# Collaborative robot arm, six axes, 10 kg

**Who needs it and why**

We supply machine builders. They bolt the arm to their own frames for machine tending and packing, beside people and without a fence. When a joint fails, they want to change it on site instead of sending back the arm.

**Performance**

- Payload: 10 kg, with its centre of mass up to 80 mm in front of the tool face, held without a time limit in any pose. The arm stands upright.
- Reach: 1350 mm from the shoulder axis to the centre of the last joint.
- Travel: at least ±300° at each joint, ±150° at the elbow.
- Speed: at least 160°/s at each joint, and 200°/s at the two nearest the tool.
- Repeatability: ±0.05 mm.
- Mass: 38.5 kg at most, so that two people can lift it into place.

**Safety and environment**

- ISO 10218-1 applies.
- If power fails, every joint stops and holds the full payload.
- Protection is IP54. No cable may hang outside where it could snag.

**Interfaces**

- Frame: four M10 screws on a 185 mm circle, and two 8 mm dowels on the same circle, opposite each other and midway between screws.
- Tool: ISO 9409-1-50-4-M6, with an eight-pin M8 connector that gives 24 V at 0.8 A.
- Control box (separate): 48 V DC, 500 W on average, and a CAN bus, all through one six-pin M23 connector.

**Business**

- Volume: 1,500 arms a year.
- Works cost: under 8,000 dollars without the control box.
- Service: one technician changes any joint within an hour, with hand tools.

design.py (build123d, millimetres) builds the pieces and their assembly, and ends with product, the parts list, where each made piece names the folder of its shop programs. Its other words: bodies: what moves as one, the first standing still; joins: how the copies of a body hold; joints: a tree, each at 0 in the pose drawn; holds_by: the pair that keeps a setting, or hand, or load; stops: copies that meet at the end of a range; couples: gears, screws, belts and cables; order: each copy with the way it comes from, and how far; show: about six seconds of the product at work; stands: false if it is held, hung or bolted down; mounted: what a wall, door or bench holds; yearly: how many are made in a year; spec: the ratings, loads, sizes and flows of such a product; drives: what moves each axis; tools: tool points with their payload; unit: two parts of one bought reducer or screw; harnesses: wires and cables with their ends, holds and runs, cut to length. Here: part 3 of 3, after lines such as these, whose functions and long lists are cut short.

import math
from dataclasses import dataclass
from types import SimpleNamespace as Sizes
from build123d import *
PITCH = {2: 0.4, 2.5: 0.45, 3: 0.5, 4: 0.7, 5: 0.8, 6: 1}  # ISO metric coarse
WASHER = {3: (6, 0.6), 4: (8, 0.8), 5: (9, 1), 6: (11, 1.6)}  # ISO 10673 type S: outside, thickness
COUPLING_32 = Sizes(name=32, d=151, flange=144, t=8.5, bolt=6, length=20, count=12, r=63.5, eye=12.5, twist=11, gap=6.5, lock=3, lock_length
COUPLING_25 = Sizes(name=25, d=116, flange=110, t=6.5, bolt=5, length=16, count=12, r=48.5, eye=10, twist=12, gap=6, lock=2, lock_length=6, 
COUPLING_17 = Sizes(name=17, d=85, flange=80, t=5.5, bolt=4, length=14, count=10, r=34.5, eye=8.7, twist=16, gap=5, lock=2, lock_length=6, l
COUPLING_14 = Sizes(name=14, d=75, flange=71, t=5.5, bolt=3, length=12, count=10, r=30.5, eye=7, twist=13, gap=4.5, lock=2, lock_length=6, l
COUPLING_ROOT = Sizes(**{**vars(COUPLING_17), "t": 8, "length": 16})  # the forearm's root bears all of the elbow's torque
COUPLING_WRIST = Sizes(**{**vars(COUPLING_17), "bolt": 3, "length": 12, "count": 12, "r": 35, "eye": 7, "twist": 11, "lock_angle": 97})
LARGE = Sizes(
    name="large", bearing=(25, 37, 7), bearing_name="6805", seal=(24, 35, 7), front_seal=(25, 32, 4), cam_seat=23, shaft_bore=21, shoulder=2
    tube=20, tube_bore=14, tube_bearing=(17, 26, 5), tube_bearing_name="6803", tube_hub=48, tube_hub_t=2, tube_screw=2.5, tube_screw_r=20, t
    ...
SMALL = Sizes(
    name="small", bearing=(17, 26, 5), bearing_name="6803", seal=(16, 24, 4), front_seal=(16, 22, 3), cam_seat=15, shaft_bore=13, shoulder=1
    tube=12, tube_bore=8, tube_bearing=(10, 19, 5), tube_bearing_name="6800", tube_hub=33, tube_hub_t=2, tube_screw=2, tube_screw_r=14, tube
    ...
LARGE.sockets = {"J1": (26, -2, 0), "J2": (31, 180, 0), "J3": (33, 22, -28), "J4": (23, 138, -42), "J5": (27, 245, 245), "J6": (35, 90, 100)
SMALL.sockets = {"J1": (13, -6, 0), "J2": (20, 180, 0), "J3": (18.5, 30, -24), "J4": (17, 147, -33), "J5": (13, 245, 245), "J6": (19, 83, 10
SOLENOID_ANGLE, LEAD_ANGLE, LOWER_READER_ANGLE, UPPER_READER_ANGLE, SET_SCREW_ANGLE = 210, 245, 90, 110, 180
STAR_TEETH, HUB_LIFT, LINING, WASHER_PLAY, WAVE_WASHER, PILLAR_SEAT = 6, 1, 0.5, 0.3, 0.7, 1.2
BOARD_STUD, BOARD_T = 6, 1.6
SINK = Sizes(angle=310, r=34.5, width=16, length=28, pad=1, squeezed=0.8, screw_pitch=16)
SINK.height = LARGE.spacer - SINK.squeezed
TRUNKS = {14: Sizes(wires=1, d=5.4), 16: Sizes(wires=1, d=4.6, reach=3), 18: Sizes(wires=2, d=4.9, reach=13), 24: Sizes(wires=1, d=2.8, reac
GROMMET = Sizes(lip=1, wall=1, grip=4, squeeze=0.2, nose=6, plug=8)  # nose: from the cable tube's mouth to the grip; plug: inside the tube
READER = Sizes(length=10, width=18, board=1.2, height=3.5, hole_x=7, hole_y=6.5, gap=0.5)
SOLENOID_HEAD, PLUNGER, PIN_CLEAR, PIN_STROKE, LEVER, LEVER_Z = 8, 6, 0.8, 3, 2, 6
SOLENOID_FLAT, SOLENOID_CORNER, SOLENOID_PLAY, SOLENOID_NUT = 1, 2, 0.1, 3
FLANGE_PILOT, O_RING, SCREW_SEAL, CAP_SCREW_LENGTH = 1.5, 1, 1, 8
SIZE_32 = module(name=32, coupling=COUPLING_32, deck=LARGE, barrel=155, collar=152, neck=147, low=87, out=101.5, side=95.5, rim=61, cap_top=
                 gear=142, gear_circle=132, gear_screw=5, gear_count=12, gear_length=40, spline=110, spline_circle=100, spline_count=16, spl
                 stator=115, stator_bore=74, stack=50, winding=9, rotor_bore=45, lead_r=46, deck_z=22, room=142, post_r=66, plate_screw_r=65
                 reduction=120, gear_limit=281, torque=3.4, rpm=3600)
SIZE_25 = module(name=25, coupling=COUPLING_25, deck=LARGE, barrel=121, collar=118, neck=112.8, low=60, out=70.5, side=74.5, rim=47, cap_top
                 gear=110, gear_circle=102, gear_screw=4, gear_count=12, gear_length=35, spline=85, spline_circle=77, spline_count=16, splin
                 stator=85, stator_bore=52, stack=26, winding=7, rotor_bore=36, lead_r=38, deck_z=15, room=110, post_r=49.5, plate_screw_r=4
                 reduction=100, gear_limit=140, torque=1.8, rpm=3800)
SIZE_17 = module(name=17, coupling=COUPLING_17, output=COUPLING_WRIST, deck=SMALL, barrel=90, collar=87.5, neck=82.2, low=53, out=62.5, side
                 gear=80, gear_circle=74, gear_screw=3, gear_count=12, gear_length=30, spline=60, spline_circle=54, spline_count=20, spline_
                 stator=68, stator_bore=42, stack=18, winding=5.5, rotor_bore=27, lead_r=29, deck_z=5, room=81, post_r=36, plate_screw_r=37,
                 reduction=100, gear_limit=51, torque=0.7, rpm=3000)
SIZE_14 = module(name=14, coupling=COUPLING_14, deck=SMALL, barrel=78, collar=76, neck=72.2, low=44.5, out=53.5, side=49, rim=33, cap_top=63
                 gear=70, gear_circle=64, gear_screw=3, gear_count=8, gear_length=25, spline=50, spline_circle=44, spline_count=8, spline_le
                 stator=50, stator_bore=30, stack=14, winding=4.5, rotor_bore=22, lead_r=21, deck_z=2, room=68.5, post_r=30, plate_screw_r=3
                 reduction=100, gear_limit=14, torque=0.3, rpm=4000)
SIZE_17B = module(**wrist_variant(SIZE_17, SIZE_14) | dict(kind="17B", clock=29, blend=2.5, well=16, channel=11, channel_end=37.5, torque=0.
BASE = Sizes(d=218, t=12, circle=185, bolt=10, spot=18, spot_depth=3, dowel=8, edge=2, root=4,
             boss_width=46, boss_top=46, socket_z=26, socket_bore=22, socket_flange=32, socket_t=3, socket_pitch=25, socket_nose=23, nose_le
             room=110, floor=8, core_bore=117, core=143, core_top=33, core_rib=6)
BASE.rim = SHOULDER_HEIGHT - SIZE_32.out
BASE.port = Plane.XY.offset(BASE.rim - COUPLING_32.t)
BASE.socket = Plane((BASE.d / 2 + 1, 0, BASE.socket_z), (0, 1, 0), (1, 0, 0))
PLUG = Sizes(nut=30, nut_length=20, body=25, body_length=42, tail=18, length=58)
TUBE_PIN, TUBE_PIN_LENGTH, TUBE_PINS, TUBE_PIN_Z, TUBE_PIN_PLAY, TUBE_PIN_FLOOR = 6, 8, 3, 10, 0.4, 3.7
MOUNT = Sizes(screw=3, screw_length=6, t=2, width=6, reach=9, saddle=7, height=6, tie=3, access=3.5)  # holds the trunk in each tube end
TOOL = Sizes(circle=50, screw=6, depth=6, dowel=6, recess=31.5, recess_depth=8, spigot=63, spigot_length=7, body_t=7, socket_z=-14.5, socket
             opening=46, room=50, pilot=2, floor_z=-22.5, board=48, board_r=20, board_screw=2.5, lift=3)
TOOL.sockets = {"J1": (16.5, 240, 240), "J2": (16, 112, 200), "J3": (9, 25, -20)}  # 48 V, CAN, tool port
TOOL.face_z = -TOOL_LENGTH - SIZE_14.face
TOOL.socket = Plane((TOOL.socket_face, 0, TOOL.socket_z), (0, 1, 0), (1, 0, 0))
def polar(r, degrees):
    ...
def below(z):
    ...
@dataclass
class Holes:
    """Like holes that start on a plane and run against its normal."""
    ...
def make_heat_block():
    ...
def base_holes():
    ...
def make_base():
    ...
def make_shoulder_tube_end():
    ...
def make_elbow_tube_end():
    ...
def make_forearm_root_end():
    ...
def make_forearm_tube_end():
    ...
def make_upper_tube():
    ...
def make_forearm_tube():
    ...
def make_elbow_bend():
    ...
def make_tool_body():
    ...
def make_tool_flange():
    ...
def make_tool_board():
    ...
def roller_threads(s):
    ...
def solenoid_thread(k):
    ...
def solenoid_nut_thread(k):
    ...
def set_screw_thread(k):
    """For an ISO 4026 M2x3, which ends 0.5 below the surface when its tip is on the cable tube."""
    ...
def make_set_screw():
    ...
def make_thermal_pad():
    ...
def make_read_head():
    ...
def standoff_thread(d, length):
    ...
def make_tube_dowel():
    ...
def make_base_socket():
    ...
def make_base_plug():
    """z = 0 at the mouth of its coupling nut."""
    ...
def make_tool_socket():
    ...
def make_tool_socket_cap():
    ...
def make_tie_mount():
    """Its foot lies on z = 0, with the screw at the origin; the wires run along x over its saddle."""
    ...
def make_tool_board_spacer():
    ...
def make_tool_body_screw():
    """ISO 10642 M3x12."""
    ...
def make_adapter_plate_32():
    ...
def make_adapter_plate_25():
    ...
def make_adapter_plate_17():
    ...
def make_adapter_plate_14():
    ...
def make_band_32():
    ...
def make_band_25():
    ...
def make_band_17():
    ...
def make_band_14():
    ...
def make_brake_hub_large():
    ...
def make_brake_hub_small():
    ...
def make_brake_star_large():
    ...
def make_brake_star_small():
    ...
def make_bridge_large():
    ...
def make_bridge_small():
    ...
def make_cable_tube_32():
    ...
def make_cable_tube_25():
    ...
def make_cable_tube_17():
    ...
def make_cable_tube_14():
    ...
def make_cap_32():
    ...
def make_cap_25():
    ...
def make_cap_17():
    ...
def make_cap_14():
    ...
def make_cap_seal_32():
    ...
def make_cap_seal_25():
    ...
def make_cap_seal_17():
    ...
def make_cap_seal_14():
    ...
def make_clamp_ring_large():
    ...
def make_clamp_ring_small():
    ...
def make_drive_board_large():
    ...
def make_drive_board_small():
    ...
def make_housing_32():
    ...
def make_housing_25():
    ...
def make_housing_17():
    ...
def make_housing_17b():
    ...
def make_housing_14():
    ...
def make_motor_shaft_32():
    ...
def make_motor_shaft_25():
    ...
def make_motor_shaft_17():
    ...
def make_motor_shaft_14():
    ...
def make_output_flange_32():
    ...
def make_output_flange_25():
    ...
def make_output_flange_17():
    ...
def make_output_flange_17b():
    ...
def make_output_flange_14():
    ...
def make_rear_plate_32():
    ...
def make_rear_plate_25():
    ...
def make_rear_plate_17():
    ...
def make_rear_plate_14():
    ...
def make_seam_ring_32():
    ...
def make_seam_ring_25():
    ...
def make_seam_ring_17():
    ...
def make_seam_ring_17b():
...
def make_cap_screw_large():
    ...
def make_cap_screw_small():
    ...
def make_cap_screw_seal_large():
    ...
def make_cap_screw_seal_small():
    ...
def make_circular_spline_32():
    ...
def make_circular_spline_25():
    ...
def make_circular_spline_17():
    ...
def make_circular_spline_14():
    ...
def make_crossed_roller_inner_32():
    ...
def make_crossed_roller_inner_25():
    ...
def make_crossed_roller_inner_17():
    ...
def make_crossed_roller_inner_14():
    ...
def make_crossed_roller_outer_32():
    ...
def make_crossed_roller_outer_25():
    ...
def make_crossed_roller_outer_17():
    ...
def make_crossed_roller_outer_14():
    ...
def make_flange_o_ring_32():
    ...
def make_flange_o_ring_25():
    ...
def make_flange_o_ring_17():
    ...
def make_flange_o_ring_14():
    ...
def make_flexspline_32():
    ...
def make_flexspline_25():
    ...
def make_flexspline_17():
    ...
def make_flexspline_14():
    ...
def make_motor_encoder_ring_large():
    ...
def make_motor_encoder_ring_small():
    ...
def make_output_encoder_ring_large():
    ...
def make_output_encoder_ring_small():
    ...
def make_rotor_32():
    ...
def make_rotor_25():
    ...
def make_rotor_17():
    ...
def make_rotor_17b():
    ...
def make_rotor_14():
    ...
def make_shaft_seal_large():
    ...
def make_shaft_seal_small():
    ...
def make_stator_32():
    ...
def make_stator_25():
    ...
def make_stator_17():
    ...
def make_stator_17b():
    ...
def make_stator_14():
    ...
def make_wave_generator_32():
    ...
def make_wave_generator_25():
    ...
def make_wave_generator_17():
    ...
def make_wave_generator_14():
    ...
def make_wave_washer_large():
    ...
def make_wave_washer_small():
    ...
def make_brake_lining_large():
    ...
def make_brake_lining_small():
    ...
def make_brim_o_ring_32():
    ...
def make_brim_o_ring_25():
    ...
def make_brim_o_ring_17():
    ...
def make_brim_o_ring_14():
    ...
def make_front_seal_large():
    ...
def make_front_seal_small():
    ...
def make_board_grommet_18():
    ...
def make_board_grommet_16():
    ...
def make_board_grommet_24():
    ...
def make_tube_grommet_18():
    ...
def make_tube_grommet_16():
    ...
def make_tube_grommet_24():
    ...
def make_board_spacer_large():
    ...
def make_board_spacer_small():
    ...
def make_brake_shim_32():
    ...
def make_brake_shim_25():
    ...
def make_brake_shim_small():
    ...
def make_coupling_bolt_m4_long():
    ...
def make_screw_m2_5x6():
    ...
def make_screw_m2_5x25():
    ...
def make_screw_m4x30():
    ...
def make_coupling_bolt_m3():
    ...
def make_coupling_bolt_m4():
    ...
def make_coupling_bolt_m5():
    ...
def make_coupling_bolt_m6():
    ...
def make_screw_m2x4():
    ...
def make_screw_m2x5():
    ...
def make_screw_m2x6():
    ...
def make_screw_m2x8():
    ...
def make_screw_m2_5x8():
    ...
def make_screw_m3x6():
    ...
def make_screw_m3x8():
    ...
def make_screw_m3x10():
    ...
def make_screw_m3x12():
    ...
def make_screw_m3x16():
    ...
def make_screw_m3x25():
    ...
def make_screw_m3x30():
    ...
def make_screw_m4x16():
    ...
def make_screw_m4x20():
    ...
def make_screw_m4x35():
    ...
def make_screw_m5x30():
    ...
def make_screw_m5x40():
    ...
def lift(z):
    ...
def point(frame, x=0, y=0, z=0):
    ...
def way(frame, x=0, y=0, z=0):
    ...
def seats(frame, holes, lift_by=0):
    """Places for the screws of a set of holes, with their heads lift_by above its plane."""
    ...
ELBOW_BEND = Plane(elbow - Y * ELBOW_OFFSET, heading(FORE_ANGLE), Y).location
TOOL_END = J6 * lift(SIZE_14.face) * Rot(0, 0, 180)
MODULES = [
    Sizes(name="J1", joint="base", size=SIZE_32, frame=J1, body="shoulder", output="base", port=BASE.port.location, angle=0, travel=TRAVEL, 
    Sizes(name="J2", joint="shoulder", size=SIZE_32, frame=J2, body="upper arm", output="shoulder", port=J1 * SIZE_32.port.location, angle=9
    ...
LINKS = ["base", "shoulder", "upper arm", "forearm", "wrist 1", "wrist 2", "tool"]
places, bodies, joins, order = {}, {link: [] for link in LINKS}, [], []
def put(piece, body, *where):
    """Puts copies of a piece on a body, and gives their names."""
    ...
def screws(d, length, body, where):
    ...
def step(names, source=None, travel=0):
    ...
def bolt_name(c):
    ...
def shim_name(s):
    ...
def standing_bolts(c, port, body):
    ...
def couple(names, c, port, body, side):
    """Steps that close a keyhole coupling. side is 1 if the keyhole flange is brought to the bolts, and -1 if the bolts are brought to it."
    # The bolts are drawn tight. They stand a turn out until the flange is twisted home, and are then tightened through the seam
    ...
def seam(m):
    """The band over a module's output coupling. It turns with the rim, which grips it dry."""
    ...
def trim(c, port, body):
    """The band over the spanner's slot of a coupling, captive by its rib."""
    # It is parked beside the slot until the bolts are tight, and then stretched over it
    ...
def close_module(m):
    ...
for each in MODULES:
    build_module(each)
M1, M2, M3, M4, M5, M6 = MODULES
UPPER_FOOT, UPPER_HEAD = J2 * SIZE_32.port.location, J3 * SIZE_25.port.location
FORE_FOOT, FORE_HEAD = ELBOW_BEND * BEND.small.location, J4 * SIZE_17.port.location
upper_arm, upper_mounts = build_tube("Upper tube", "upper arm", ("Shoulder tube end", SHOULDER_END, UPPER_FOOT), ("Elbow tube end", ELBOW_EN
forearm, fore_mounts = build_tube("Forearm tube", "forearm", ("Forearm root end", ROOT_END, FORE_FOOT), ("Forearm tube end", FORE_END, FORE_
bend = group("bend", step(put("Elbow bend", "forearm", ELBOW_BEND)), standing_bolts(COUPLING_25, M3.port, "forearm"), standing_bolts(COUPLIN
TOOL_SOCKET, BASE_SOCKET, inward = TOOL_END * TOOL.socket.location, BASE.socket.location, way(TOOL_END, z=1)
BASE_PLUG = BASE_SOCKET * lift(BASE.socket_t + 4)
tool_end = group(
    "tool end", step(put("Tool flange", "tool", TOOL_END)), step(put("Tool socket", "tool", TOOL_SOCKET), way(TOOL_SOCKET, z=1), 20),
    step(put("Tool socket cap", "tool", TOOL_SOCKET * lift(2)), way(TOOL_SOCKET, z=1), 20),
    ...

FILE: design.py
order += [
    step(put("Base", "base", Location())), standing_bolts(COUPLING_32, M1.port, "base"),
    *couple(M1.unit, COUPLING_32, M1.port, "base", 1), seam(M1),
    step(put("Base socket", "base", BASE_SOCKET), [1, 0, 0], 30), step(screws(3, 8, "base", seats(Location(), base_holes().socket, BASE.socket_t)), [1, 0, 0], 30),
    *couple(M2.unit, COUPLING_32, M2.port, "shoulder", 1), seam(M2),
    *couple(upper_arm, COUPLING_32, UPPER_FOOT, "upper arm", 1), trim(COUPLING_32, UPPER_FOOT, "upper arm"),
    *couple(M3.unit, COUPLING_25, UPPER_HEAD, "upper arm", -1), trim(COUPLING_25, UPPER_HEAD, "upper arm"),
    *couple(bend, COUPLING_25, M3.port, "forearm", -1), seam(M3),
    *couple(forearm, COUPLING_ROOT, FORE_FOOT, "forearm", 1), trim(COUPLING_ROOT, FORE_FOOT, "forearm"),
    *couple(M4.unit, COUPLING_17, FORE_HEAD, "forearm", -1), trim(COUPLING_17, FORE_HEAD, "forearm"),
    *couple(M5.unit, COUPLING_WRIST, M4.port, "wrist 1", -1), seam(M4),
    *couple(M6.unit, COUPLING_14, M5.port, "wrist 2", -1), seam(M5),
    *couple(tool_end, COUPLING_14, M6.port, "tool", -1), seam(M6),
    *[closing for each in MODULES for closing in close_module(each)],
    step(put("Base plug", "base", BASE_PLUG), [1, 0, 0], 30),
]

# ================================================================ wiring
# Rails: 48 V from the control box, 10.4 A on average and 42 A for seconds, behind the box's 16 A breaker of curve C. No mains enters the arm.
# It runs unfused as far as the elbow: through base and shoulder in two AWG18 a pole, in twin ferrules (18.7 A), and along the upper arm in AWG14.
# The elbow's board feeds the forearm's AWG16 through a slow 10 A fuse, each wrist board feeds the next AWG24 through a slow 4 A fuse, and the tool board has 1 A at its inlet.
# The large boards' terminals for rail and motor bear 32 A without end and take ferrules to 4 mm2; the small boards' inlet takes them to 1.5 mm2.
# Each drive board makes 12 V, limited to 1.5 A (gate drivers 0.1 A, brake 0.25 A), and from that 3.3 V (controller, CAN and encoders, 0.15 A); the tool board makes 12 or 24 V, 0.8 A.
# The box's chopper and resistor lie on the arm's side of its contactors, and take the braking energy from 54 V on; all that hangs on the rail bears 100 V, and is clamped at 87.
# The stop button opens the contactors and puts that resistor across the rail; motors that still turn brake into it. Under 37 V, which is less than the rail sags to at its peak current,
# each 12 V converter shuts itself off: the bridges lose their gate supply and the brake pins drop, whatever the controllers do.
# A joint's motor, brake and two encoders hang on its own drive board. The output's read head counts whole turns and keeps the count without power, while the pin holds the joint.
# 48 V and the CAN bus run from board to board in fine-stranded PTFE wires, the bus as a twisted pair of its own from plug to plug.
# A trunk twists only between the two grommets on its joint's axis, and lies still everywhere else. That stretch is 192 mm in base and shoulder (a turn each way needs 178),
# 142 in the elbow (its travel needs 98), and 123, 123 and 111 in the wrist (105).
# Each module gets its trunk on the bench, at mid travel: the plug passes cable tube and board, and the grommets are then closed from outside. As the arm is coupled, the tail
# goes in at the next side port and up the open notches of rear plate, bridge and board, and is connected under the cap. No encoder is touched to change a trunk.
harnesses = []
PORT_TAIL = 27  # the free length from the bridge's notch to the two inlet connectors
TUBE_TAILS = {18: (35, 40, 8), 16: (43, 31, 9), 24: (22, 24, 5)}  # from the board's grommet to the power and the bus connector, and the height of their arch
TWIST_SLACK = 1.07
# Service loops: the tool end is plugged, and the trunk tied in the forearm's root, while they are held off their couplings. The slack then coils over the tool board and lies in the bend's back.
TOOL_TAIL, BEND_LOOP = 65, 150
TOOL_COILS = ([(16, 280, -4), (16, 330, -5), (14, 20, -8), (5, 50, -12)], [(15, 170, -8), (10, 220, -4), (9, 290, -7), (5, 330, -12)])  # power and bus: radius, angle and z in the tool end
BEND_COURSE = [(-8, 22), (-16, 4), (0, -14), (35, -19)]  # x and z in the bend


def spot(frame, r, degrees, z):
    return point(frame, *polar(r, degrees), z)


def socket(m, ref):
    return {"board": m.board[0], "ref": ref, "out": way(m.frame, *polar(1, m.size.deck.sockets[ref][2]))}


def leads(copy, frame, **out):
    """The wires that a unit comes with, side by side along the frame's y."""
    return {"on": copy, "by": "lead", "at": point(frame), "out": way(frame, **out), "row": way(frame, y=1)}


def harness(name, after, course, wires):
    """A unit's own leads. course: its end, the free length, points, and the plug. wires: net, pin, size and colour, amps."""
    harnesses.append({"name": name, "after": after[0], "ends": {"unit": course[0], "plug": course[-1]}, "runs": [["unit", *course[1:-1], "plug"]],
                      "wires": [[net, f"unit.{n}", f"plug.{pin}", kind, amps] for n, (net, pin, kind, amps) in enumerate(wires, 1)]})


def wire_module(m, wire, amps, motor_length, brake_length, *encoder_lengths):
    s, k, frame = m.size, m.size.deck, m.frame
    (sensor_angle, sensor_r, _), (_, lead_r, _) = k.notches[1:3]
    winding = frame * Rot(0, 0, LEAD_ANGLE) * Pos(s.lead_r, 0, s.iron_z + s.stack + s.winding)
    harness(f"{m.name} motor", m.board,
            [leads(m.stator[0], winding, z=1), motor_length, *[spot(frame, lead_r, LEAD_ANGLE + 2, z) for z in (s.top_z + k.hub_t, s.bridge_z, s.board_z - 1)], socket(m, "J5")],
            [(phase, n, f"{wire} {colour}", amps) for n, (phase, colour) in enumerate(zip("UVW", ("yellow", "red", "black")), 1)])
    coil = m.solenoid_at * Rot(0, 0, 90) * Pos(k.solenoid / 2, 0, SOLENOID_HEAD - 3)
    harness(f"{m.name} brake", m.board, [leads(m.solenoid[0], coil, x=1), brake_length, spot(frame, lead_r - 1, LEAD_ANGLE - 4, s.board_z), socket(m, "J8")],
            [("+12V", 1, "AWG28 red", 0.25), ("BRAKE", 3, "AWG28 blue", 0.25)])
    for n, (reader, place, kind, length, aside) in enumerate(zip(m.readers, m.reader_at, ("motor", "output"), encoder_lengths, (-4, 4)), 1):
        harness(f"{m.name} {kind} encoder", m.board,
                [leads(reader, place * Pos(READER.length, 0, READER.height - READER.board), x=1), length, spot(frame, sensor_r - 3, sensor_angle + aside, s.board_z - 3),
                 {**socket(m, f"J{5 + n}"), "keyed": "marked sleeve"}],
                [(net, pin, f"AWG30 {colour}", 0.03) for pin, (net, colour) in enumerate((("+3V3", "red"), ("GND", "black"), (f"CLK{n}", "yellow"), (f"DATA{n}", "green")), 1)])


def tied(copy, frame, **more):
    """A heat-stabilised tie round wires that run along the frame's z."""
    return {"tie": copy, "at": point(frame), "along": way(frame, z=1), **more}


def down_tube(m, ref="J2"):
    """One end of a trunk: its two plugs with their tails, its holds from where these meet, and the free lengths between those."""
    s, k = m.size, m.size.deck
    rear, front = s.board_z + BOARD_T + TRUNKS[m.gauge].reach + GROMMET.grip / 2, s.tube_z - GROMMET.nose - GROMMET.grip / 2
    holds = [tied(grommet, m.frame * lift(z), after=grommet) for (grommet,), z in zip(m.grommets, (rear, front))]
    *lengths, arch = TUBE_TAILS[m.gauge]
    tails = [[length, spot(m.frame, arch, k.sockets[plug][1], rear + arch)] for length, plug in zip(lengths, (ref, "J4"))]
    return Sizes(plugs=[socket(m, ref), socket(m, "J4")], tails=tails, holds=holds, between=[[round((rear - front) * TWIST_SLACK)]],
                 net="+48V" if k is LARGE and ref == "J2" else "+48V_FUSED")


def out_of_port(m, after):
    """The braid ends in the bridge's notch, where the two pairs part."""
    s, k = m.size, m.size.deck
    _, r, width = k.notches[0]
    fork = {"body": m.body, "at": point(m.frame, r - width / 4, 0, s.bridge_z + k.bridge_t / 2), "along": way(m.frame, z=1)}
    tails = [[PORT_TAIL], [PORT_TAIL, point(m.frame, r - width / 4, width / 4, s.board_z)]]
    return Sizes(plugs=[{**socket(m, ref), "after": after[0]} for ref in ("J1", "J3")], tails=tails, holds=[fork], between=[], net="+48V")


def on_mounts(mounts, gauge, after):
    return [tied(one.name, one.saddle * lift(TRUNKS[gauge].d / 2 + 0.4) * Rot(0, 90, 0), after=after[0]) for one in mounts]


def trunk(name, after, gauge, amps, inner, outer, stretches, ties=()):
    """48 V and the bus from one board to the next, in a loose braid. stretches: the free length and points from one end's last hold over the ties to the other's; they lie still.
    The base's socket takes all wires in one plug."""
    ends, runs, pins, count = {}, [], [], TRUNKS[gauge].wires
    holds = {f"tie {n}": hold for n, hold in enumerate([*inner.holds, *ties, *outer.holds[::-1]], 1)}
    stations = ["inner"] * (len(inner.plugs) == 1) + list(holds)
    for side, end, fork in (("inner", inner, stations[0]), ("outer", outer, stations[-1])):
        if len(end.plugs) == 2:
            ends[f"{side} power"], ends[f"{side} bus"] = end.plugs
            runs += [[f"{side} power", *end.tails[0], fork], {"via": [f"{side} bus", *end.tails[1], fork], "cover": "twisted"}]
            pins.append([(f"{side} {plug}", n) for plug in ("power", "bus") for n in "12"])
        else:
            ends[side], = end.plugs
            pins.append([(side, n) for n in "1245"])
    for start, stop, course in zip(stations, stations[1:], [*inner.between, *stretches, *outer.between]):
        runs.append({"via": [start, *course, stop], "cover": "braid"})
    plus, minus, high, low = zip(*pins)
    poles = ((">".join(dict.fromkeys((inner.net, outer.net))), plus, "red"), ("GND", minus, "black"))
    harnesses.append({"name": name, "after": after[0], "ends": ends, "holds": holds, "runs": runs, "wires": [
        *[[net, *map(".".join, pair), f"AWG{gauge} {colour} PTFE flex", amps / count] for net, pair, colour in poles for _ in range(count)],
        *[[net, *map(".".join, pair), f"AWG26 {colour} PTFE flex twisted pair", 0.05] for net, pair, colour in (("CANH", high, "white"), ("CANL", low, "blue"))]]})


wire_module(M1, "AWG12 PTFE", 24, 64, 33, 50, 36)
wire_module(M2, "AWG12 PTFE", 24, 64, 33, 50, 36)
wire_module(M3, "AWG16 PTFE", 12.5, 66, 33, 50, 36)
wire_module(M4, "AWG20 PTFE", 4, 55, 25, 34, 23)
wire_module(M5, "AWG20 PTFE", 4, 55, 25, 34, 23)
wire_module(M6, "AWG22 PTFE", 2.5, 60, 25, 34, 23)
inlet = Sizes(plugs=[{**leads("Base socket-1", BASE_SOCKET * lift(-BASE.nose_length), z=-1), "by": "ferrule"}], holds=[], between=[], net="+48V")
outlet = Sizes(plugs=[{"board": "Tool board-1", "ref": ref} for ref in ("J1", "J2")], tails=[[TOOL_TAIL, *[spot(TOOL_END, *p) for p in coil]] for coil in TOOL_COILS],
               holds=[], between=[], net="+48V_IN")
trunk("Base", M1.board, M1.gauge, 10.4, inlet, down_tube(M1), [[125]])
trunk("Shoulder", M2.board, M2.gauge, 9, out_of_port(M1, M2.unit), down_tube(M2), [[84]])
trunk("Upper arm", upper_arm, 14, 5, out_of_port(M2, upper_arm), out_of_port(M3, M3.unit), [[80], [470], [55]], on_mounts(upper_mounts, 14, upper_arm))
trunk("Forearm", M3.board, M3.gauge, 3, down_tube(M3, "J9"), out_of_port(M4, M4.unit),
      [[BEND_LOOP, *[point(ELBOW_BEND, x, 0, z) for x, z in BEND_COURSE]], [470], [50]], on_mounts(fore_mounts, M3.gauge, forearm))
trunk("Wrist 1", M4.board, M4.gauge, 2, down_tube(M4), out_of_port(M5, M5.unit), [[70]])
trunk("Wrist 2", M5.board, M5.gauge, 1.3, down_tube(M5), out_of_port(M6, M6.unit), [[40]])
trunk("Tool", M6.board, M6.gauge, 0.5, down_tube(M6), outlet, [])
TOOL_PINS = {"GND": "white", "+24V": "brown", "IO0": "green", "IO1": "yellow", "IO2": "grey", "IO3": "pink", "AI0": "blue", "AI1": "red"}  # IEC 61076-2-104 colours
harness("Tool port", ["Tool board-1"], [leads("Tool socket-1", TOOL_SOCKET * lift(-7) * Rot(0, 0, 90), z=-1), 18, {"board": "Tool board-1", "ref": "J3", "fitted_in_place": True}],
        [(net, pin, f"AWG28 {colour}", 0.8 if pin < 3 else 0.2) for pin, (net, colour) in enumerate(TOOL_PINS.items(), 1)])
harnesses.append({  # the start of the cable to the control box
    "name": "Arm cable", "after": "Base plug-1", "runs": [["plug", 112, "box"]],
    "ends": {"plug": {"on": "Base socket-1", "drawn": "Base plug-1", "by": "M23 6", "at": point(BASE_PLUG, z=PLUG.length), "out": [1, 0, 0]},
             "box": {"by": "open", "at": [270, -40, 6], "out": [-0.7, 0.7, 0]}},
    "cables": [{"kind": "2x2.5 + 2x0.25 screened cable", "d": 10, "from": "plug", "to": "box", "cores": [
        ["+48V", "1", "1", "red 2.5 mm2", 10.4], ["GND", "2", "2", "black 2.5 mm2", 10.4], ["CANH", "4", "3", "white 0.25 mm2", 0.05], ["CANL", "5", "4", "blue 0.25 mm2", 0.05]]}]})

# ================================================================ what each piece is
ORANGE, BLACK_PAINT, BLACK_PLASTIC = "#fba41c paint", "#24272b paint", "#2a2e33 plastic"
BLACK_ANODISED, CAST, BAR = "#24272b anodised", "aluminium A356", "aluminium 6061-T6"
PIECES = {}


def made(name, material, finish, **more):
    PIECES[name] = {"folder": name.lower().replace(" ", "_"), "material": material, "finish": finish, **more}


def bought(name, what, material, finish, grams, **more):
    PIECES[name] = {"bought": what, "material": material, "finish": finish, "grams": grams, **more}


def female(holes):
    return [{"male": False, "d": holes.d, "pitch": holes.pitch, "from": point(place), "to": point(place, z=-holes.depth)} for place in seats(Location(), holes)]


def male(d, pitch, z0, z1):
    return [{"male": True, "d": d, "pitch": pitch, "from": [0, 0, z0], "to": [0, 0, z1]}]


def bought_standoff(name, d, length, stud, grams):
    bought(name, f"hexagon standoff M{d} x {length:.0f}, male-female", "brass C360", "nickel", grams, threads=male(d, PITCH[d], 0, -stud) + female(standoff_thread(d, length)))


# Between its linings the star slips at 3.4, 1.8, 0.62, 0.45 and 0.32 N m; the shim, in steps of 0.1, is chosen on a slip test. A joint that is forced back also overcomes its gear's friction,
# and at GEAR_EFFICIENCY slips at 583, 257, 90, 65 and 46 N m. With 1.4 times the linings' friction that is 816, 360, 126, 91 and 65, under the gears' momentary limits of 892, 369, 143, 143 and 70.
# With 0.6 times, and a run-in gear of 85 %, it is 288, 127, 45, 32 and 23, which still holds weight and payload.
# The disc springs sit 0.3 from flat, on the top of their curve, where 0.15 mm changes their force by 6 % at most.
GRAMS_17 = (62, 58, 62, 180, 230), 250, 85
for size, unit_grams, stator_grams, rotor_grams, spring, spring_grams in (
        (SIZE_32, (480, 220, 400, 680, 980), 1600, 480, "disc spring 49 x 39.2 x 0.6, free height 1.6, 257 N as fitted", 3.2),
        (SIZE_25, (210, 100, 170, 400, 510), 560, 180, "disc spring 49 x 39.2 x 0.5, free height 1.38, 136 N as fitted", 2.7),
        (SIZE_17, *GRAMS_17, "wave spring washer 33 x 27.2 x 0.5, free height 1.7, 70 N as fitted", 1.1),
        (SIZE_17B, *GRAMS_17, "wave spring washer 33 x 27.2 x 0.45, free height 1.7, 51 N as fitted", 1),
        (SIZE_14, (36, 38, 40, 115, 180), 105, 30, "wave spring washer 33 x 27.2 x 0.4, free height 1.7, 36 N as fitted", 0.9)):
    n = size.name
    made(f"Housing {size.kind}", CAST, ORANGE)
    made(f"Cap {n}", "PC-ABS", BLACK_PLASTIC)
    made(f"Cap seal {n}", "foam", "black rubber")
    made(f"Seam ring {size.kind}", "acetal (POM)", BLACK_PLASTIC, flexible=True)
    made(f"Band {n}", "rubber NBR", "black rubber")
    made(f"Output flange {size.kind}", "aluminium 7075-T6", BLACK_ANODISED)
    made(f"Motor shaft {n}", "alloy steel 42CrMo4", "steel")
    for piece in ("Adapter plate", "Rear plate", "Cable tube"):
        made(f"{piece} {n}", BAR, "aluminium")
    for piece, grams in zip(("Wave generator", "Flexspline", "Circular spline", "Crossed roller inner", "Crossed roller outer"), unit_grams):
        bought(f"{piece} {n}", f"strain wave reducer size {n}, {size.reduction}:1, hat type with crossed roller bearing", "bearing steel 100Cr6", "steel", grams)
    bought(f"Brake spring {size.kind}", spring, "spring steel", "blackened steel", spring_grams)
    bought(shim_name(size), f"shim ring {size.deck.hub_pilot} x {size.deck.hub} x {size.shim}", "spring steel", "steel", round(size.shim * (size.deck.hub**2 - size.deck.hub_pilot**2) / 162, 1))
    motor = f"frameless servo motor {size.stator} x {size.stack}, 48 V, {round(size.torque * size.rpm * math.pi / 30, -1):.0f} W, {size.torque} N m at {size.rpm} rpm"
    bought(f"Stator {size.kind}", motor, "electrical steel M270-35A", "copper", stator_grams)
    bought(f"Rotor {size.kind}", motor, "steel C45", "blackened steel", rotor_grams)
    PIECES[f"Crossed roller inner {n}"]["threads"] = female(roller_threads(size))
    PIECES[f"Flange O-ring {n}"] = {"bought": f"ORING {size.o_ring}x{O_RING}"}
    PIECES[f"Brim O-ring {n}"] = {"bought": f"ORING {size.brim_ring}x{O_RING}"}
    bought_standoff(f"Cap post {size.post:.0f}", size.deck.screw, size.post, size.deck.stud, round(size.post * size.deck.screw**2 / 46))

for deck, solenoid_grams, nut_grams, pin_grams, ring_grams, seal_grams in ((LARGE, 28, 2.6, 5, 18, 6), (SMALL, 13, 1.3, 2, 6, 2)):
    n = deck.name
    made(f"Tube hub {n}", BAR, "aluminium")
    made(f"Bridge {n}", BAR, "aluminium")
    made(f"Bridge pillar {n}", BAR, "aluminium")
    made(f"Pressure washer {n}", "spring steel", "steel")
    made(f"Brake hub {n}", "steel C45", "blackened steel")
    made(f"Clamp ring {n}", "steel C45", "blackened steel")
    made(f"Brake star {n}", "spring steel", "steel")
    made(f"Drive board {n}", "FR4", "green plastic")
    lifter = f"pull solenoid with return spring, brake pin and hand release, M{deck.solenoid}x1 barrel with a flat, 12 V 3 W"
    bought(f"Brake solenoid {n}", lifter, "steel C45", "zinc steel", solenoid_grams, threads=male(deck.solenoid, 1, 0, -solenoid_thread(deck)))
    bought(f"Solenoid nut {n}", f"thin panel nut M{deck.solenoid}x1, {deck.solenoid_hex} across flats, {SOLENOID_NUT} high", "steel C45", "zinc steel", nut_grams, threads=female(solenoid_nut_thread(deck)))
    bought(f"Brake pin {n}", lifter, "hardened shaft steel", "steel", pin_grams)
    bought(f"Motor encoder ring {n}", f"incremental magnetic encoder ring {deck.hub}", "stainless steel 430", "blackened steel", ring_grams)
    bought(f"Output encoder ring {n}", f"absolute magnetic encoder ring {deck.hub} on a hub", "stainless steel 430", "blackened steel", round(1.5 * ring_grams), threads=female(set_screw_thread(deck)))
    bought(f"Shaft seal {n}", "radial shaft seal {}x{}x{} NBR".format(*deck.seal), "rubber NBR", "black rubber", seal_grams)
    bought(f"Wave washer {n}", f"wave spring washer for bearing {deck.bearing_name}, free height 2", "spring steel", "blackened steel", 1, flexible=True)
    bought(f"Front seal {n}", "radial shaft seal {}x{}x{} NBR".format(*deck.front_seal), "rubber NBR", "black rubber", seal_grams / 2)
    bought(f"Brake lining {n}", f"friction washer {deck.hub - 0.5} x {deck.hub_pilot} x {LINING}, organic, friction 0.3 dry", "phenolic laminate", "#4a3a2a plastic", ring_grams / 30)
    bought(f"Cap screw seal {n}", f"nylon sealing washer {deck.screw} x {2 * deck.screw} x {SCREW_SEAL}", "PA6", "black plastic", 0.04)
    PIECES[f"Cap screw {n}"] = {"bought": f"ISO7380 M{deck.screw}x{CAP_SCREW_LENGTH}", "finish": "blackened steel"}
    bought_standoff(f"Board spacer {n}", 3, deck.spacer, BOARD_STUD, 2)

for each in MODULES:
    for piece, hole in (("Board", each.size.deck.grommet), ("Tube", each.size.deck.tube_bore)):
        bought(f"{piece} grommet {each.gauge}", f"slit sleeve grommet for {TRUNKS[each.gauge].d} mm, in a {hole} mm hole", "rubber NBR", "black rubber", round(hole**2 / 120, 1))

for number in ("6805", "6803", "6800"):
    PIECES[f"Bearing {number} inner"] = PIECES[f"Bearing {number} outer"] = {"bought": f"BEARING {number}"}
for coupling in (COUPLING_32, COUPLING_25, COUPLING_ROOT, COUPLING_17, COUPLING_14):
    d, length = coupling.bolt, coupling.length
    bought(bolt_name(coupling), f"hexagon bolt M{d}x{length} 8.8 with captive hardened washer, ISO 10644", "bolt steel 23MnB4", "blackened steel", round(d * d * (length + 2.7 * d) / 180, 1),
           threads=male(d, PITCH[d], 0, WASHER[d][1] - length))
PIECES.update({name: {"bought": name.replace("Screw", "ISO4762"), "finish": "blackened steel"} for name in places if name.startswith("Screw")})
PIECES["Tool body screw"] = {"bought": "ISO10642 M3x12"}
PIECES["Set screw"] = {"bought": "ISO4026 M2x3"}
PIECES["Tube dowel"] = {"bought": f"ISO2338 {TUBE_PIN}x{TUBE_PIN_LENGTH}", "finish": ORANGE}

made("Base", CAST, BLACK_PAINT)
made("Elbow bend", CAST, ORANGE)
for piece in ("Upper tube", "Forearm tube", "Shoulder tube end", "Elbow tube end", "Forearm root end", "Forearm tube end"):
    made(piece, BAR, ORANGE)
made("Heat block", BAR, "aluminium")
made("Tool body", BAR, BLACK_ANODISED)
made("Tool flange", BAR, BLACK_ANODISED)
made("Tool board", "FR4", "green plastic")
bought("Tie mount", f"screw-down cable tie mount, M{MOUNT.screw}, heat-stabilised", "PA6", "black plastic", 0.4)
bought("Read head", "magnetic encoder read head, 3.3 V, SSI, with non-volatile turn counter and leads", "FR4", "green plastic", 1)
bought("Thermal pad", f"insulating thermal pad {SINK.length} x {SINK.width} x {SINK.pad}, 5 W/mK", "silicone", "grey rubber", 1.3)
bought("Tool board spacer", "nylon spacer 2.7 x 5 x 3", "PA6", "white plastic", 0.1)
bought("Base socket", "M23 flange socket, 6 pins, 28 A, with its seal and crimp contacts", "zinc", "nickel", 55,
       threads=male(BASE.socket_nose, 1, BASE.socket_t + 3, BASE.socket_t + 4 + BASE.nose_length))
bought("Base plug", "M23 cable plug, 6 pins, 28 A", "zinc", "nickel", 95, threads=female(Holes(below(0), [(0, 0)], BASE.socket_nose, BASE.nose_length, 1)))
bought("Tool socket", "M8 panel socket, 8 pins, with its seal and leads", "brass C360", "nickel", 5, threads=male(8, 0.5, 0, -7) + male(8, 1, 2, 8))
bought("Tool socket cap", "knurled sealing cap M8x1", "brass C360", "nickel", 4, threads=female(Holes(below(0), [(0, 0)], 8, 7, 1)))


def copies(piece, shape):
    return [place * shape for place in places[piece]]


if __name__ == "__main__":
    assembly = Compound(children=[
        *copies("Adapter plate 32", make_adapter_plate_32()),  # Adapter plate 32
        *copies("Adapter plate 25", make_adapter_plate_25()),  # Adapter plate 25
        *copies("Adapter plate 17", make_adapter_plate_17()),  # Adapter plate 17
        *copies("Adapter plate 14", make_adapter_plate_14()),  # Adapter plate 14
        *copies("Band 32", make_band_32()),  # Band 32
        *copies("Band 25", make_band_25()),  # Band 25
        *copies("Band 17", make_band_17()),  # Band 17
        *copies("Band 14", make_band_14()),  # Band 14
        *copies("Base", make_base()),  # Base
        *copies("Brake hub large", make_brake_hub_large()),  # Brake hub large
        *copies("Brake hub small", make_brake_hub_small()),  # Brake hub small
        *copies("Brake star large", make_brake_star_large()),  # Brake star large
        *copies("Brake star small", make_brake_star_small()),  # Brake star small
        *copies("Bridge large", make_bridge_large()),  # Bridge large
        *copies("Bridge small", make_bridge_small()),  # Bridge small
        *copies("Cable tube 32", make_cable_tube_32()),  # Cable tube 32
        *copies("Cable tube 25", make_cable_tube_25()),  # Cable tube 25
        *copies("Cable tube 17", make_cable_tube_17()),  # Cable tube 17
        *copies("Cable tube 14", make_cable_tube_14()),  # Cable tube 14
        *copies("Cap 32", make_cap_32()),  # Cap 32
        *copies("Cap 25", make_cap_25()),  # Cap 25
        *copies("Cap 17", make_cap_17()),  # Cap 17
        *copies("Cap 14", make_cap_14()),  # Cap 14
        *copies("Cap seal 32", make_cap_seal_32()),  # Cap seal 32
        *copies("Cap seal 25", make_cap_seal_25()),  # Cap seal 25
        *copies("Cap seal 17", make_cap_seal_17()),  # Cap seal 17
        *copies("Cap seal 14", make_cap_seal_14()),  # Cap seal 14
        *copies("Clamp ring large", make_clamp_ring_large()),  # Clamp ring large
        *copies("Clamp ring small", make_clamp_ring_small()),  # Clamp ring small
        *copies("Drive board large", make_drive_board_large()),  # Drive board large
        *copies("Drive board small", make_drive_board_small()),  # Drive board small
        *copies("Elbow bend", make_elbow_bend()),  # Elbow bend
        *copies("Elbow tube end", make_elbow_tube_end()),  # Elbow tube end
        *copies("Forearm tube", make_forearm_tube()),  # Forearm tube
        *copies("Forearm tube end", make_forearm_tube_end()),  # Forearm tube end
        *copies("Housing 32", make_housing_32()),  # Housing 32
        *copies("Housing 25", make_housing_25()),  # Housing 25
        *copies("Housing 17", make_housing_17()),  # Housing 17
        *copies("Housing 17B", make_housing_17b()),  # Housing 17B
        *copies("Housing 14", make_housing_14()),  # Housing 14
        *copies("Motor shaft 32", make_motor_shaft_32()),  # Motor shaft 32
        *copies("Motor shaft 25", make_motor_shaft_25()),  # Motor shaft 25
        *copies("Motor shaft 17", make_motor_shaft_17()),  # Motor shaft 17
        *copies("Motor shaft 14", make_motor_shaft_14()),  # Motor shaft 14
        *copies("Output flange 32", make_output_flange_32()),  # Output flange 32
        *copies("Output flange 25", make_output_flange_25()),  # Output flange 25
        *copies("Output flange 17", make_output_flange_17()),  # Output flange 17
        *copies("Output flange 17B", make_output_flange_17b()),  # Output flange 17B
        *copies("Output flange 14", make_output_flange_14()),  # Output flange 14
        *copies("Rear plate 32", make_rear_plate_32()),  # Rear plate 32
        *copies("Rear plate 25", make_rear_plate_25()),  # Rear plate 25
        *copies("Rear plate 17", make_rear_plate_17()),  # Rear plate 17
        *copies("Rear plate 14", make_rear_plate_14()),  # Rear plate 14
        *copies("Seam ring 32", make_seam_ring_32()),  # Seam ring 32
        *copies("Seam ring 25", make_seam_ring_25()),  # Seam ring 25
        *copies("Seam ring 17", make_seam_ring_17()),  # Seam ring 17
        *copies("Seam ring 17B", make_seam_ring_17b()),  # Seam ring 17B
        *copies("Seam ring 14", make_seam_ring_14()),  # Seam ring 14
        *copies("Shoulder tube end", make_shoulder_tube_end()),  # Shoulder tube end

        *copies("Tool board", make_tool_board()),  # Tool board
        *copies("Tool body", make_tool_body()),  # Tool body
        *copies("Tool flange", make_tool_flange()),  # Tool flange
        *copies("Tube hub large", make_tube_hub_large()),  # Tube hub large
        *copies("Tube hub small", make_tube_hub_small()),  # Tube hub small
        *copies("Upper tube", make_upper_tube()),  # Upper tube
        *copies("Bridge pillar large", make_bridge_pillar_large()),  # Bridge pillar large
        *copies("Bridge pillar small", make_bridge_pillar_small()),  # Bridge pillar small
        *copies("Pressure washer large", make_pressure_washer_large()),  # Pressure washer large
        *copies("Pressure washer small", make_pressure_washer_small()),  # Pressure washer small
        *copies("Forearm root end", make_forearm_root_end()),  # Forearm root end
        *copies("Heat block", make_heat_block()),  # Heat block
        *copies("Base plug", make_base_plug()),  # Base plug
        *copies("Base socket", make_base_socket()),  # Base socket
        *copies("Bearing 6805 inner", make_bearing_6805_inner()),  # Bearing 6805 inner
        *copies("Bearing 6805 outer", make_bearing_6805_outer()),  # Bearing 6805 outer
        *copies("Bearing 6803 inner", make_bearing_6803_inner()),  # Bearing 6803 inner
        *copies("Bearing 6803 outer", make_bearing_6803_outer()),  # Bearing 6803 outer
        *copies("Bearing 6800 inner", make_bearing_6800_inner()),  # Bearing 6800 inner
        *copies("Bearing 6800 outer", make_bearing_6800_outer()),  # Bearing 6800 outer
        *copies("Brake pin large", make_brake_pin_large()),  # Brake pin large
        *copies("Brake pin small", make_brake_pin_small()),  # Brake pin small
        *copies("Brake solenoid large", make_brake_solenoid_large()),  # Brake solenoid large
        *copies("Brake solenoid small", make_brake_solenoid_small()),  # Brake solenoid small
        *copies("Solenoid nut large", make_solenoid_nut_large()),  # Solenoid nut large
        *copies("Solenoid nut small", make_solenoid_nut_small()),  # Solenoid nut small
        *copies("Brake spring 32", make_brake_spring_32()),  # Brake spring 32
        *copies("Brake spring 25", make_brake_spring_25()),  # Brake spring 25
        *copies("Brake spring 17", make_brake_spring_17()),  # Brake spring 17
        *copies("Brake spring 17B", make_brake_spring_17b()),  # Brake spring 17B
        *copies("Brake spring 14", make_brake_spring_14()),  # Brake spring 14
        *copies("Cap post 65", make_cap_post_65()),  # Cap post 65
        *copies("Cap post 55", make_cap_post_55()),  # Cap post 55
        *copies("Cap post 50", make_cap_post_50()),  # Cap post 50
        *copies("Cap screw large", make_cap_screw_large()),  # Cap screw large
        *copies("Cap screw small", make_cap_screw_small()),  # Cap screw small
        *copies("Cap screw seal large", make_cap_screw_seal_large()),  # Cap screw seal large
        *copies("Cap screw seal small", make_cap_screw_seal_small()),  # Cap screw seal small
        *copies("Circular spline 32", make_circular_spline_32()),  # Circular spline 32
        *copies("Circular spline 25", make_circular_spline_25()),  # Circular spline 25
        *copies("Circular spline 17", make_circular_spline_17()),  # Circular spline 17
        *copies("Circular spline 14", make_circular_spline_14()),  # Circular spline 14
        *copies("Crossed roller inner 32", make_crossed_roller_inner_32()),  # Crossed roller inner 32
        *copies("Crossed roller inner 25", make_crossed_roller_inner_25()),  # Crossed roller inner 25
        *copies("Crossed roller inner 17", make_crossed_roller_inner_17()),  # Crossed roller inner 17
        *copies("Crossed roller inner 14", make_crossed_roller_inner_14()),  # Crossed roller inner 14
        *copies("Crossed roller outer 32", make_crossed_roller_outer_32()),  # Crossed roller outer 32
        *copies("Crossed roller outer 25", make_crossed_roller_outer_25()),  # Crossed roller outer 25
        *copies("Crossed roller outer 17", make_crossed_roller_outer_17()),  # Crossed roller outer 17
        *copies("Crossed roller outer 14", make_crossed_roller_outer_14()),  # Crossed roller outer 14
        *copies("Flange O-ring 32", make_flange_o_ring_32()),  # Flange O-ring 32
        *copies("Flange O-ring 25", make_flange_o_ring_25()),  # Flange O-ring 25
        *copies("Flange O-ring 17", make_flange_o_ring_17()),  # Flange O-ring 17
        *copies("Flange O-ring 14", make_flange_o_ring_14()),  # Flange O-ring 14
        *copies("Flexspline 32", make_flexspline_32()),  # Flexspline 32
        *copies("Flexspline 25", make_flexspline_25()),  # Flexspline 25
        *copies("Flexspline 17", make_flexspline_17()),  # Flexspline 17
        *copies("Flexspline 14", make_flexspline_14()),  # Flexspline 14
        *copies("Motor encoder ring large", make_motor_encoder_ring_large()),  # Motor encoder ring large
        *copies("Motor encoder ring small", make_motor_encoder_ring_small()),  # Motor encoder ring small
        *copies("Output encoder ring large", make_output_encoder_ring_large()),  # Output encoder ring large
        *copies("Output encoder ring small", make_output_encoder_ring_small()),  # Output encoder ring small
        *copies("Read head", make_read_head()),  # Read head
        *copies("Rotor 32", make_rotor_32()),  # Rotor 32
        *copies("Rotor 25", make_rotor_25()),  # Rotor 25
        *copies("Rotor 17", make_rotor_17()),  # Rotor 17
        *copies("Rotor 17B", make_rotor_17b()),  # Rotor 17B
        *copies("Rotor 14", make_rotor_14()),  # Rotor 14
        *copies("Shaft seal large", make_shaft_seal_large()),  # Shaft seal large
        *copies("Shaft seal small", make_shaft_seal_small()),  # Shaft seal small
        *copies("Stator 32", make_stator_32()),  # Stator 32
        *copies("Stator 25", make_stator_25()),  # Stator 25
        *copies("Stator 17", make_stator_17()),  # Stator 17
        *copies("Stator 17B", make_stator_17b()),  # Stator 17B
        *copies("Stator 14", make_stator_14()),  # Stator 14
        *copies("Tool board spacer", make_tool_board_spacer()),  # Tool board spacer
        *copies("Tool socket", make_tool_socket()),  # Tool socket
        *copies("Tool socket cap", make_tool_socket_cap()),  # Tool socket cap
        *copies("Wave generator 32", make_wave_generator_32()),  # Wave generator 32
        *copies("Wave generator 25", make_wave_generator_25()),  # Wave generator 25
        *copies("Wave generator 17", make_wave_generator_17()),  # Wave generator 17
        *copies("Wave generator 14", make_wave_generator_14()),  # Wave generator 14
        *copies("Wave washer large", make_wave_washer_large()),  # Wave washer large
        *copies("Wave washer small", make_wave_washer_small()),  # Wave washer small
        *copies("Brake lining large", make_brake_lining_large()),  # Brake lining large
        *copies("Brake lining small", make_brake_lining_small()),  # Brake lining small
        *copies("Brim O-ring 32", make_brim_o_ring_32()),  # Brim O-ring 32
        *copies("Brim O-ring 25", make_brim_o_ring_25()),  # Brim O-ring 25
        *copies("Brim O-ring 17", make_brim_o_ring_17()),  # Brim O-ring 17
        *copies("Brim O-ring 14", make_brim_o_ring_14()),  # Brim O-ring 14
        *copies("Front seal large", make_front_seal_large()),  # Front seal large
        *copies("Front seal small", make_front_seal_small()),  # Front seal small
        *copies("Board grommet 18", make_board_grommet_18()),  # Board grommet 18
        *copies("Board grommet 16", make_board_grommet_16()),  # Board grommet 16
        *copies("Board grommet 24", make_board_grommet_24()),  # Board grommet 24
        *copies("Tube grommet 18", make_tube_grommet_18()),  # Tube grommet 18
        *copies("Tube grommet 16", make_tube_grommet_16()),  # Tube grommet 16
        *copies("Tube grommet 24", make_tube_grommet_24()),  # Tube grommet 24
        *copies("Board spacer large", make_board_spacer_large()),  # Board spacer large
        *copies("Board spacer small", make_board_spacer_small()),  # Board spacer small
        *copies("Brake shim 32", make_brake_shim_32()),  # Brake shim 32
        *copies("Brake shim 25", make_brake_shim_25()),  # Brake shim 25
        *copies("Brake shim small", make_brake_shim_small()),  # Brake shim small
        *copies("Tie mount", make_tie_mount()),  # Tie mount
        *copies("Thermal pad", make_thermal_pad()),  # Thermal pad
        *copies("Set screw", make_set_screw()),  # Set screw
        *copies("Tube dowel", make_tube_dowel()),  # Tube dowel
        *copies("Coupling bolt M4 long", make_coupling_bolt_m4_long()),  # Coupling bolt M4 long
        *copies("Screw M2.5x6", make_screw_m2_5x6()),  # Screw M2.5x6
        *copies("Screw M2.5x25", make_screw_m2_5x25()),  # Screw M2.5x25
        *copies("Screw M4x30", make_screw_m4x30()),  # Screw M4x30
        *copies("Coupling bolt M3", make_coupling_bolt_m3()),  # Coupling bolt M3
        *copies("Coupling bolt M4", make_coupling_bolt_m4()),  # Coupling bolt M4
        *copies("Coupling bolt M5", make_coupling_bolt_m5()),  # Coupling bolt M5
        *copies("Coupling bolt M6", make_coupling_bolt_m6()),  # Coupling bolt M6
        *copies("Screw M2x4", make_screw_m2x4()),  # Screw M2x4
        *copies("Screw M2x5", make_screw_m2x5()),  # Screw M2x5
        *copies("Screw M2x6", make_screw_m2x6()),  # Screw M2x6
        *copies("Screw M2x8", make_screw_m2x8()),  # Screw M2x8
        *copies("Screw M2.5x8", make_screw_m2_5x8()),  # Screw M2.5x8
        *copies("Screw M3x6", make_screw_m3x6()),  # Screw M3x6
        *copies("Screw M3x8", make_screw_m3x8()),  # Screw M3x8
        *copies("Screw M3x10", make_screw_m3x10()),  # Screw M3x10
        *copies("Screw M3x12", make_screw_m3x12()),  # Screw M3x12
        *copies("Screw M3x16", make_screw_m3x16()),  # Screw M3x16
        *copies("Screw M3x25", make_screw_m3x25()),  # Screw M3x25
        *copies("Screw M3x30", make_screw_m3x30()),  # Screw M3x30
        *copies("Screw M4x16", make_screw_m4x16()),  # Screw M4x16
        *copies("Screw M4x20", make_screw_m4x20()),  # Screw M4x20
        *copies("Screw M4x35", make_screw_m4x35()),  # Screw M4x35
        *copies("Screw M5x30", make_screw_m5x30()),  # Screw M5x30
        *copies("Screw M5x40", make_screw_m5x40()),  # Screw M5x40
        *copies("Tool body screw", make_tool_body_screw()),  # Tool body screw
    ])

product = {
    "name": "Six-axis collaborative arm, 10 kg",
    "yearly": 1500,
    "pieces": {name: PIECES[name] for name in places},
    "bodies": bodies,
    "joins": joins,
    "joints": [
        *[{"name": m.joint, "type": "hinge", "on": on, "moves": moves, "at": point(m.frame, z=m.size.roller_z + m.size.roller_t / 2), "axis": way(m.frame, z=1),
           "range": [-m.travel - m.angle, m.travel - m.angle]} for m, on, moves in zip(MODULES, LINKS, LINKS[1:])],
        *[{"name": m.joint + " rotor", "type": "hinge", "on": m.body, "moves": m.name + " rotor", "at": point(m.frame, z=m.size.seat_z), "axis": way(m.frame, z=1)} for m in MODULES],
        *[{"name": m.joint + " brake", "type": "slide", "on": m.body, "moves": m.name + " brake pin", "at": point(m.solenoid_at), "axis": way(m.frame, z=-1),
           "range": [0, PIN_STROKE], "holds_by": m.solenoid} for m in MODULES],
    ],
    "stops": [{"joint": m.joint + " brake", "at": at, "between": m.solenoid} for m in MODULES for at in (0, PIN_STROKE)],
    "couples": [{"follows": m.joint + " rotor", "drive": m.joint, "ratio": m.size.ratio if m.body == on else -m.size.ratio, "unit": True,
                 "between": m.cam + (m.spline if m.body == on else m.flexspline)} for m, on in zip(MODULES, LINKS)],
    "drives": [{"joint": m.joint, "by": m.stator + m.rotor, "rated": m.size.rated, "peak": m.peak, "speed": m.speed, "brake": True} for m in MODULES],
    "tools": [{"on": "Tool flange-1", "at": point(TOOL_END, z=TOOL.face_z), "payload_kg": 10}],
    "harnesses": harnesses,
    "order": order,
    "show": [{"move": dict(zip((m.joint for m in MODULES), angles)), "seconds": seconds} for seconds, *angles in (
        (1.5, 30, -60, 35, -25, 0, 45),
        (0.8, 30, -80, 28, -52, 0, 45),
        (1.5, 80, -55, 80, -65, 70, 200),
        (1.5, 150, -60, 35, -25, 0, 360),
        (0.8, 150, -80, 28, -52, 0, 360),
        (2, 0, 0, 0, 0, 0, 0))],
    "stands": False,
    "mounted": ["Base-1"],
    "spec": {"grams": 38500, "volts": 48, "watts": 500, "ip": 54, "mates": [["Base-1", "PCD 185"], ["Tool flange-1", "PCD 50"]]},
}
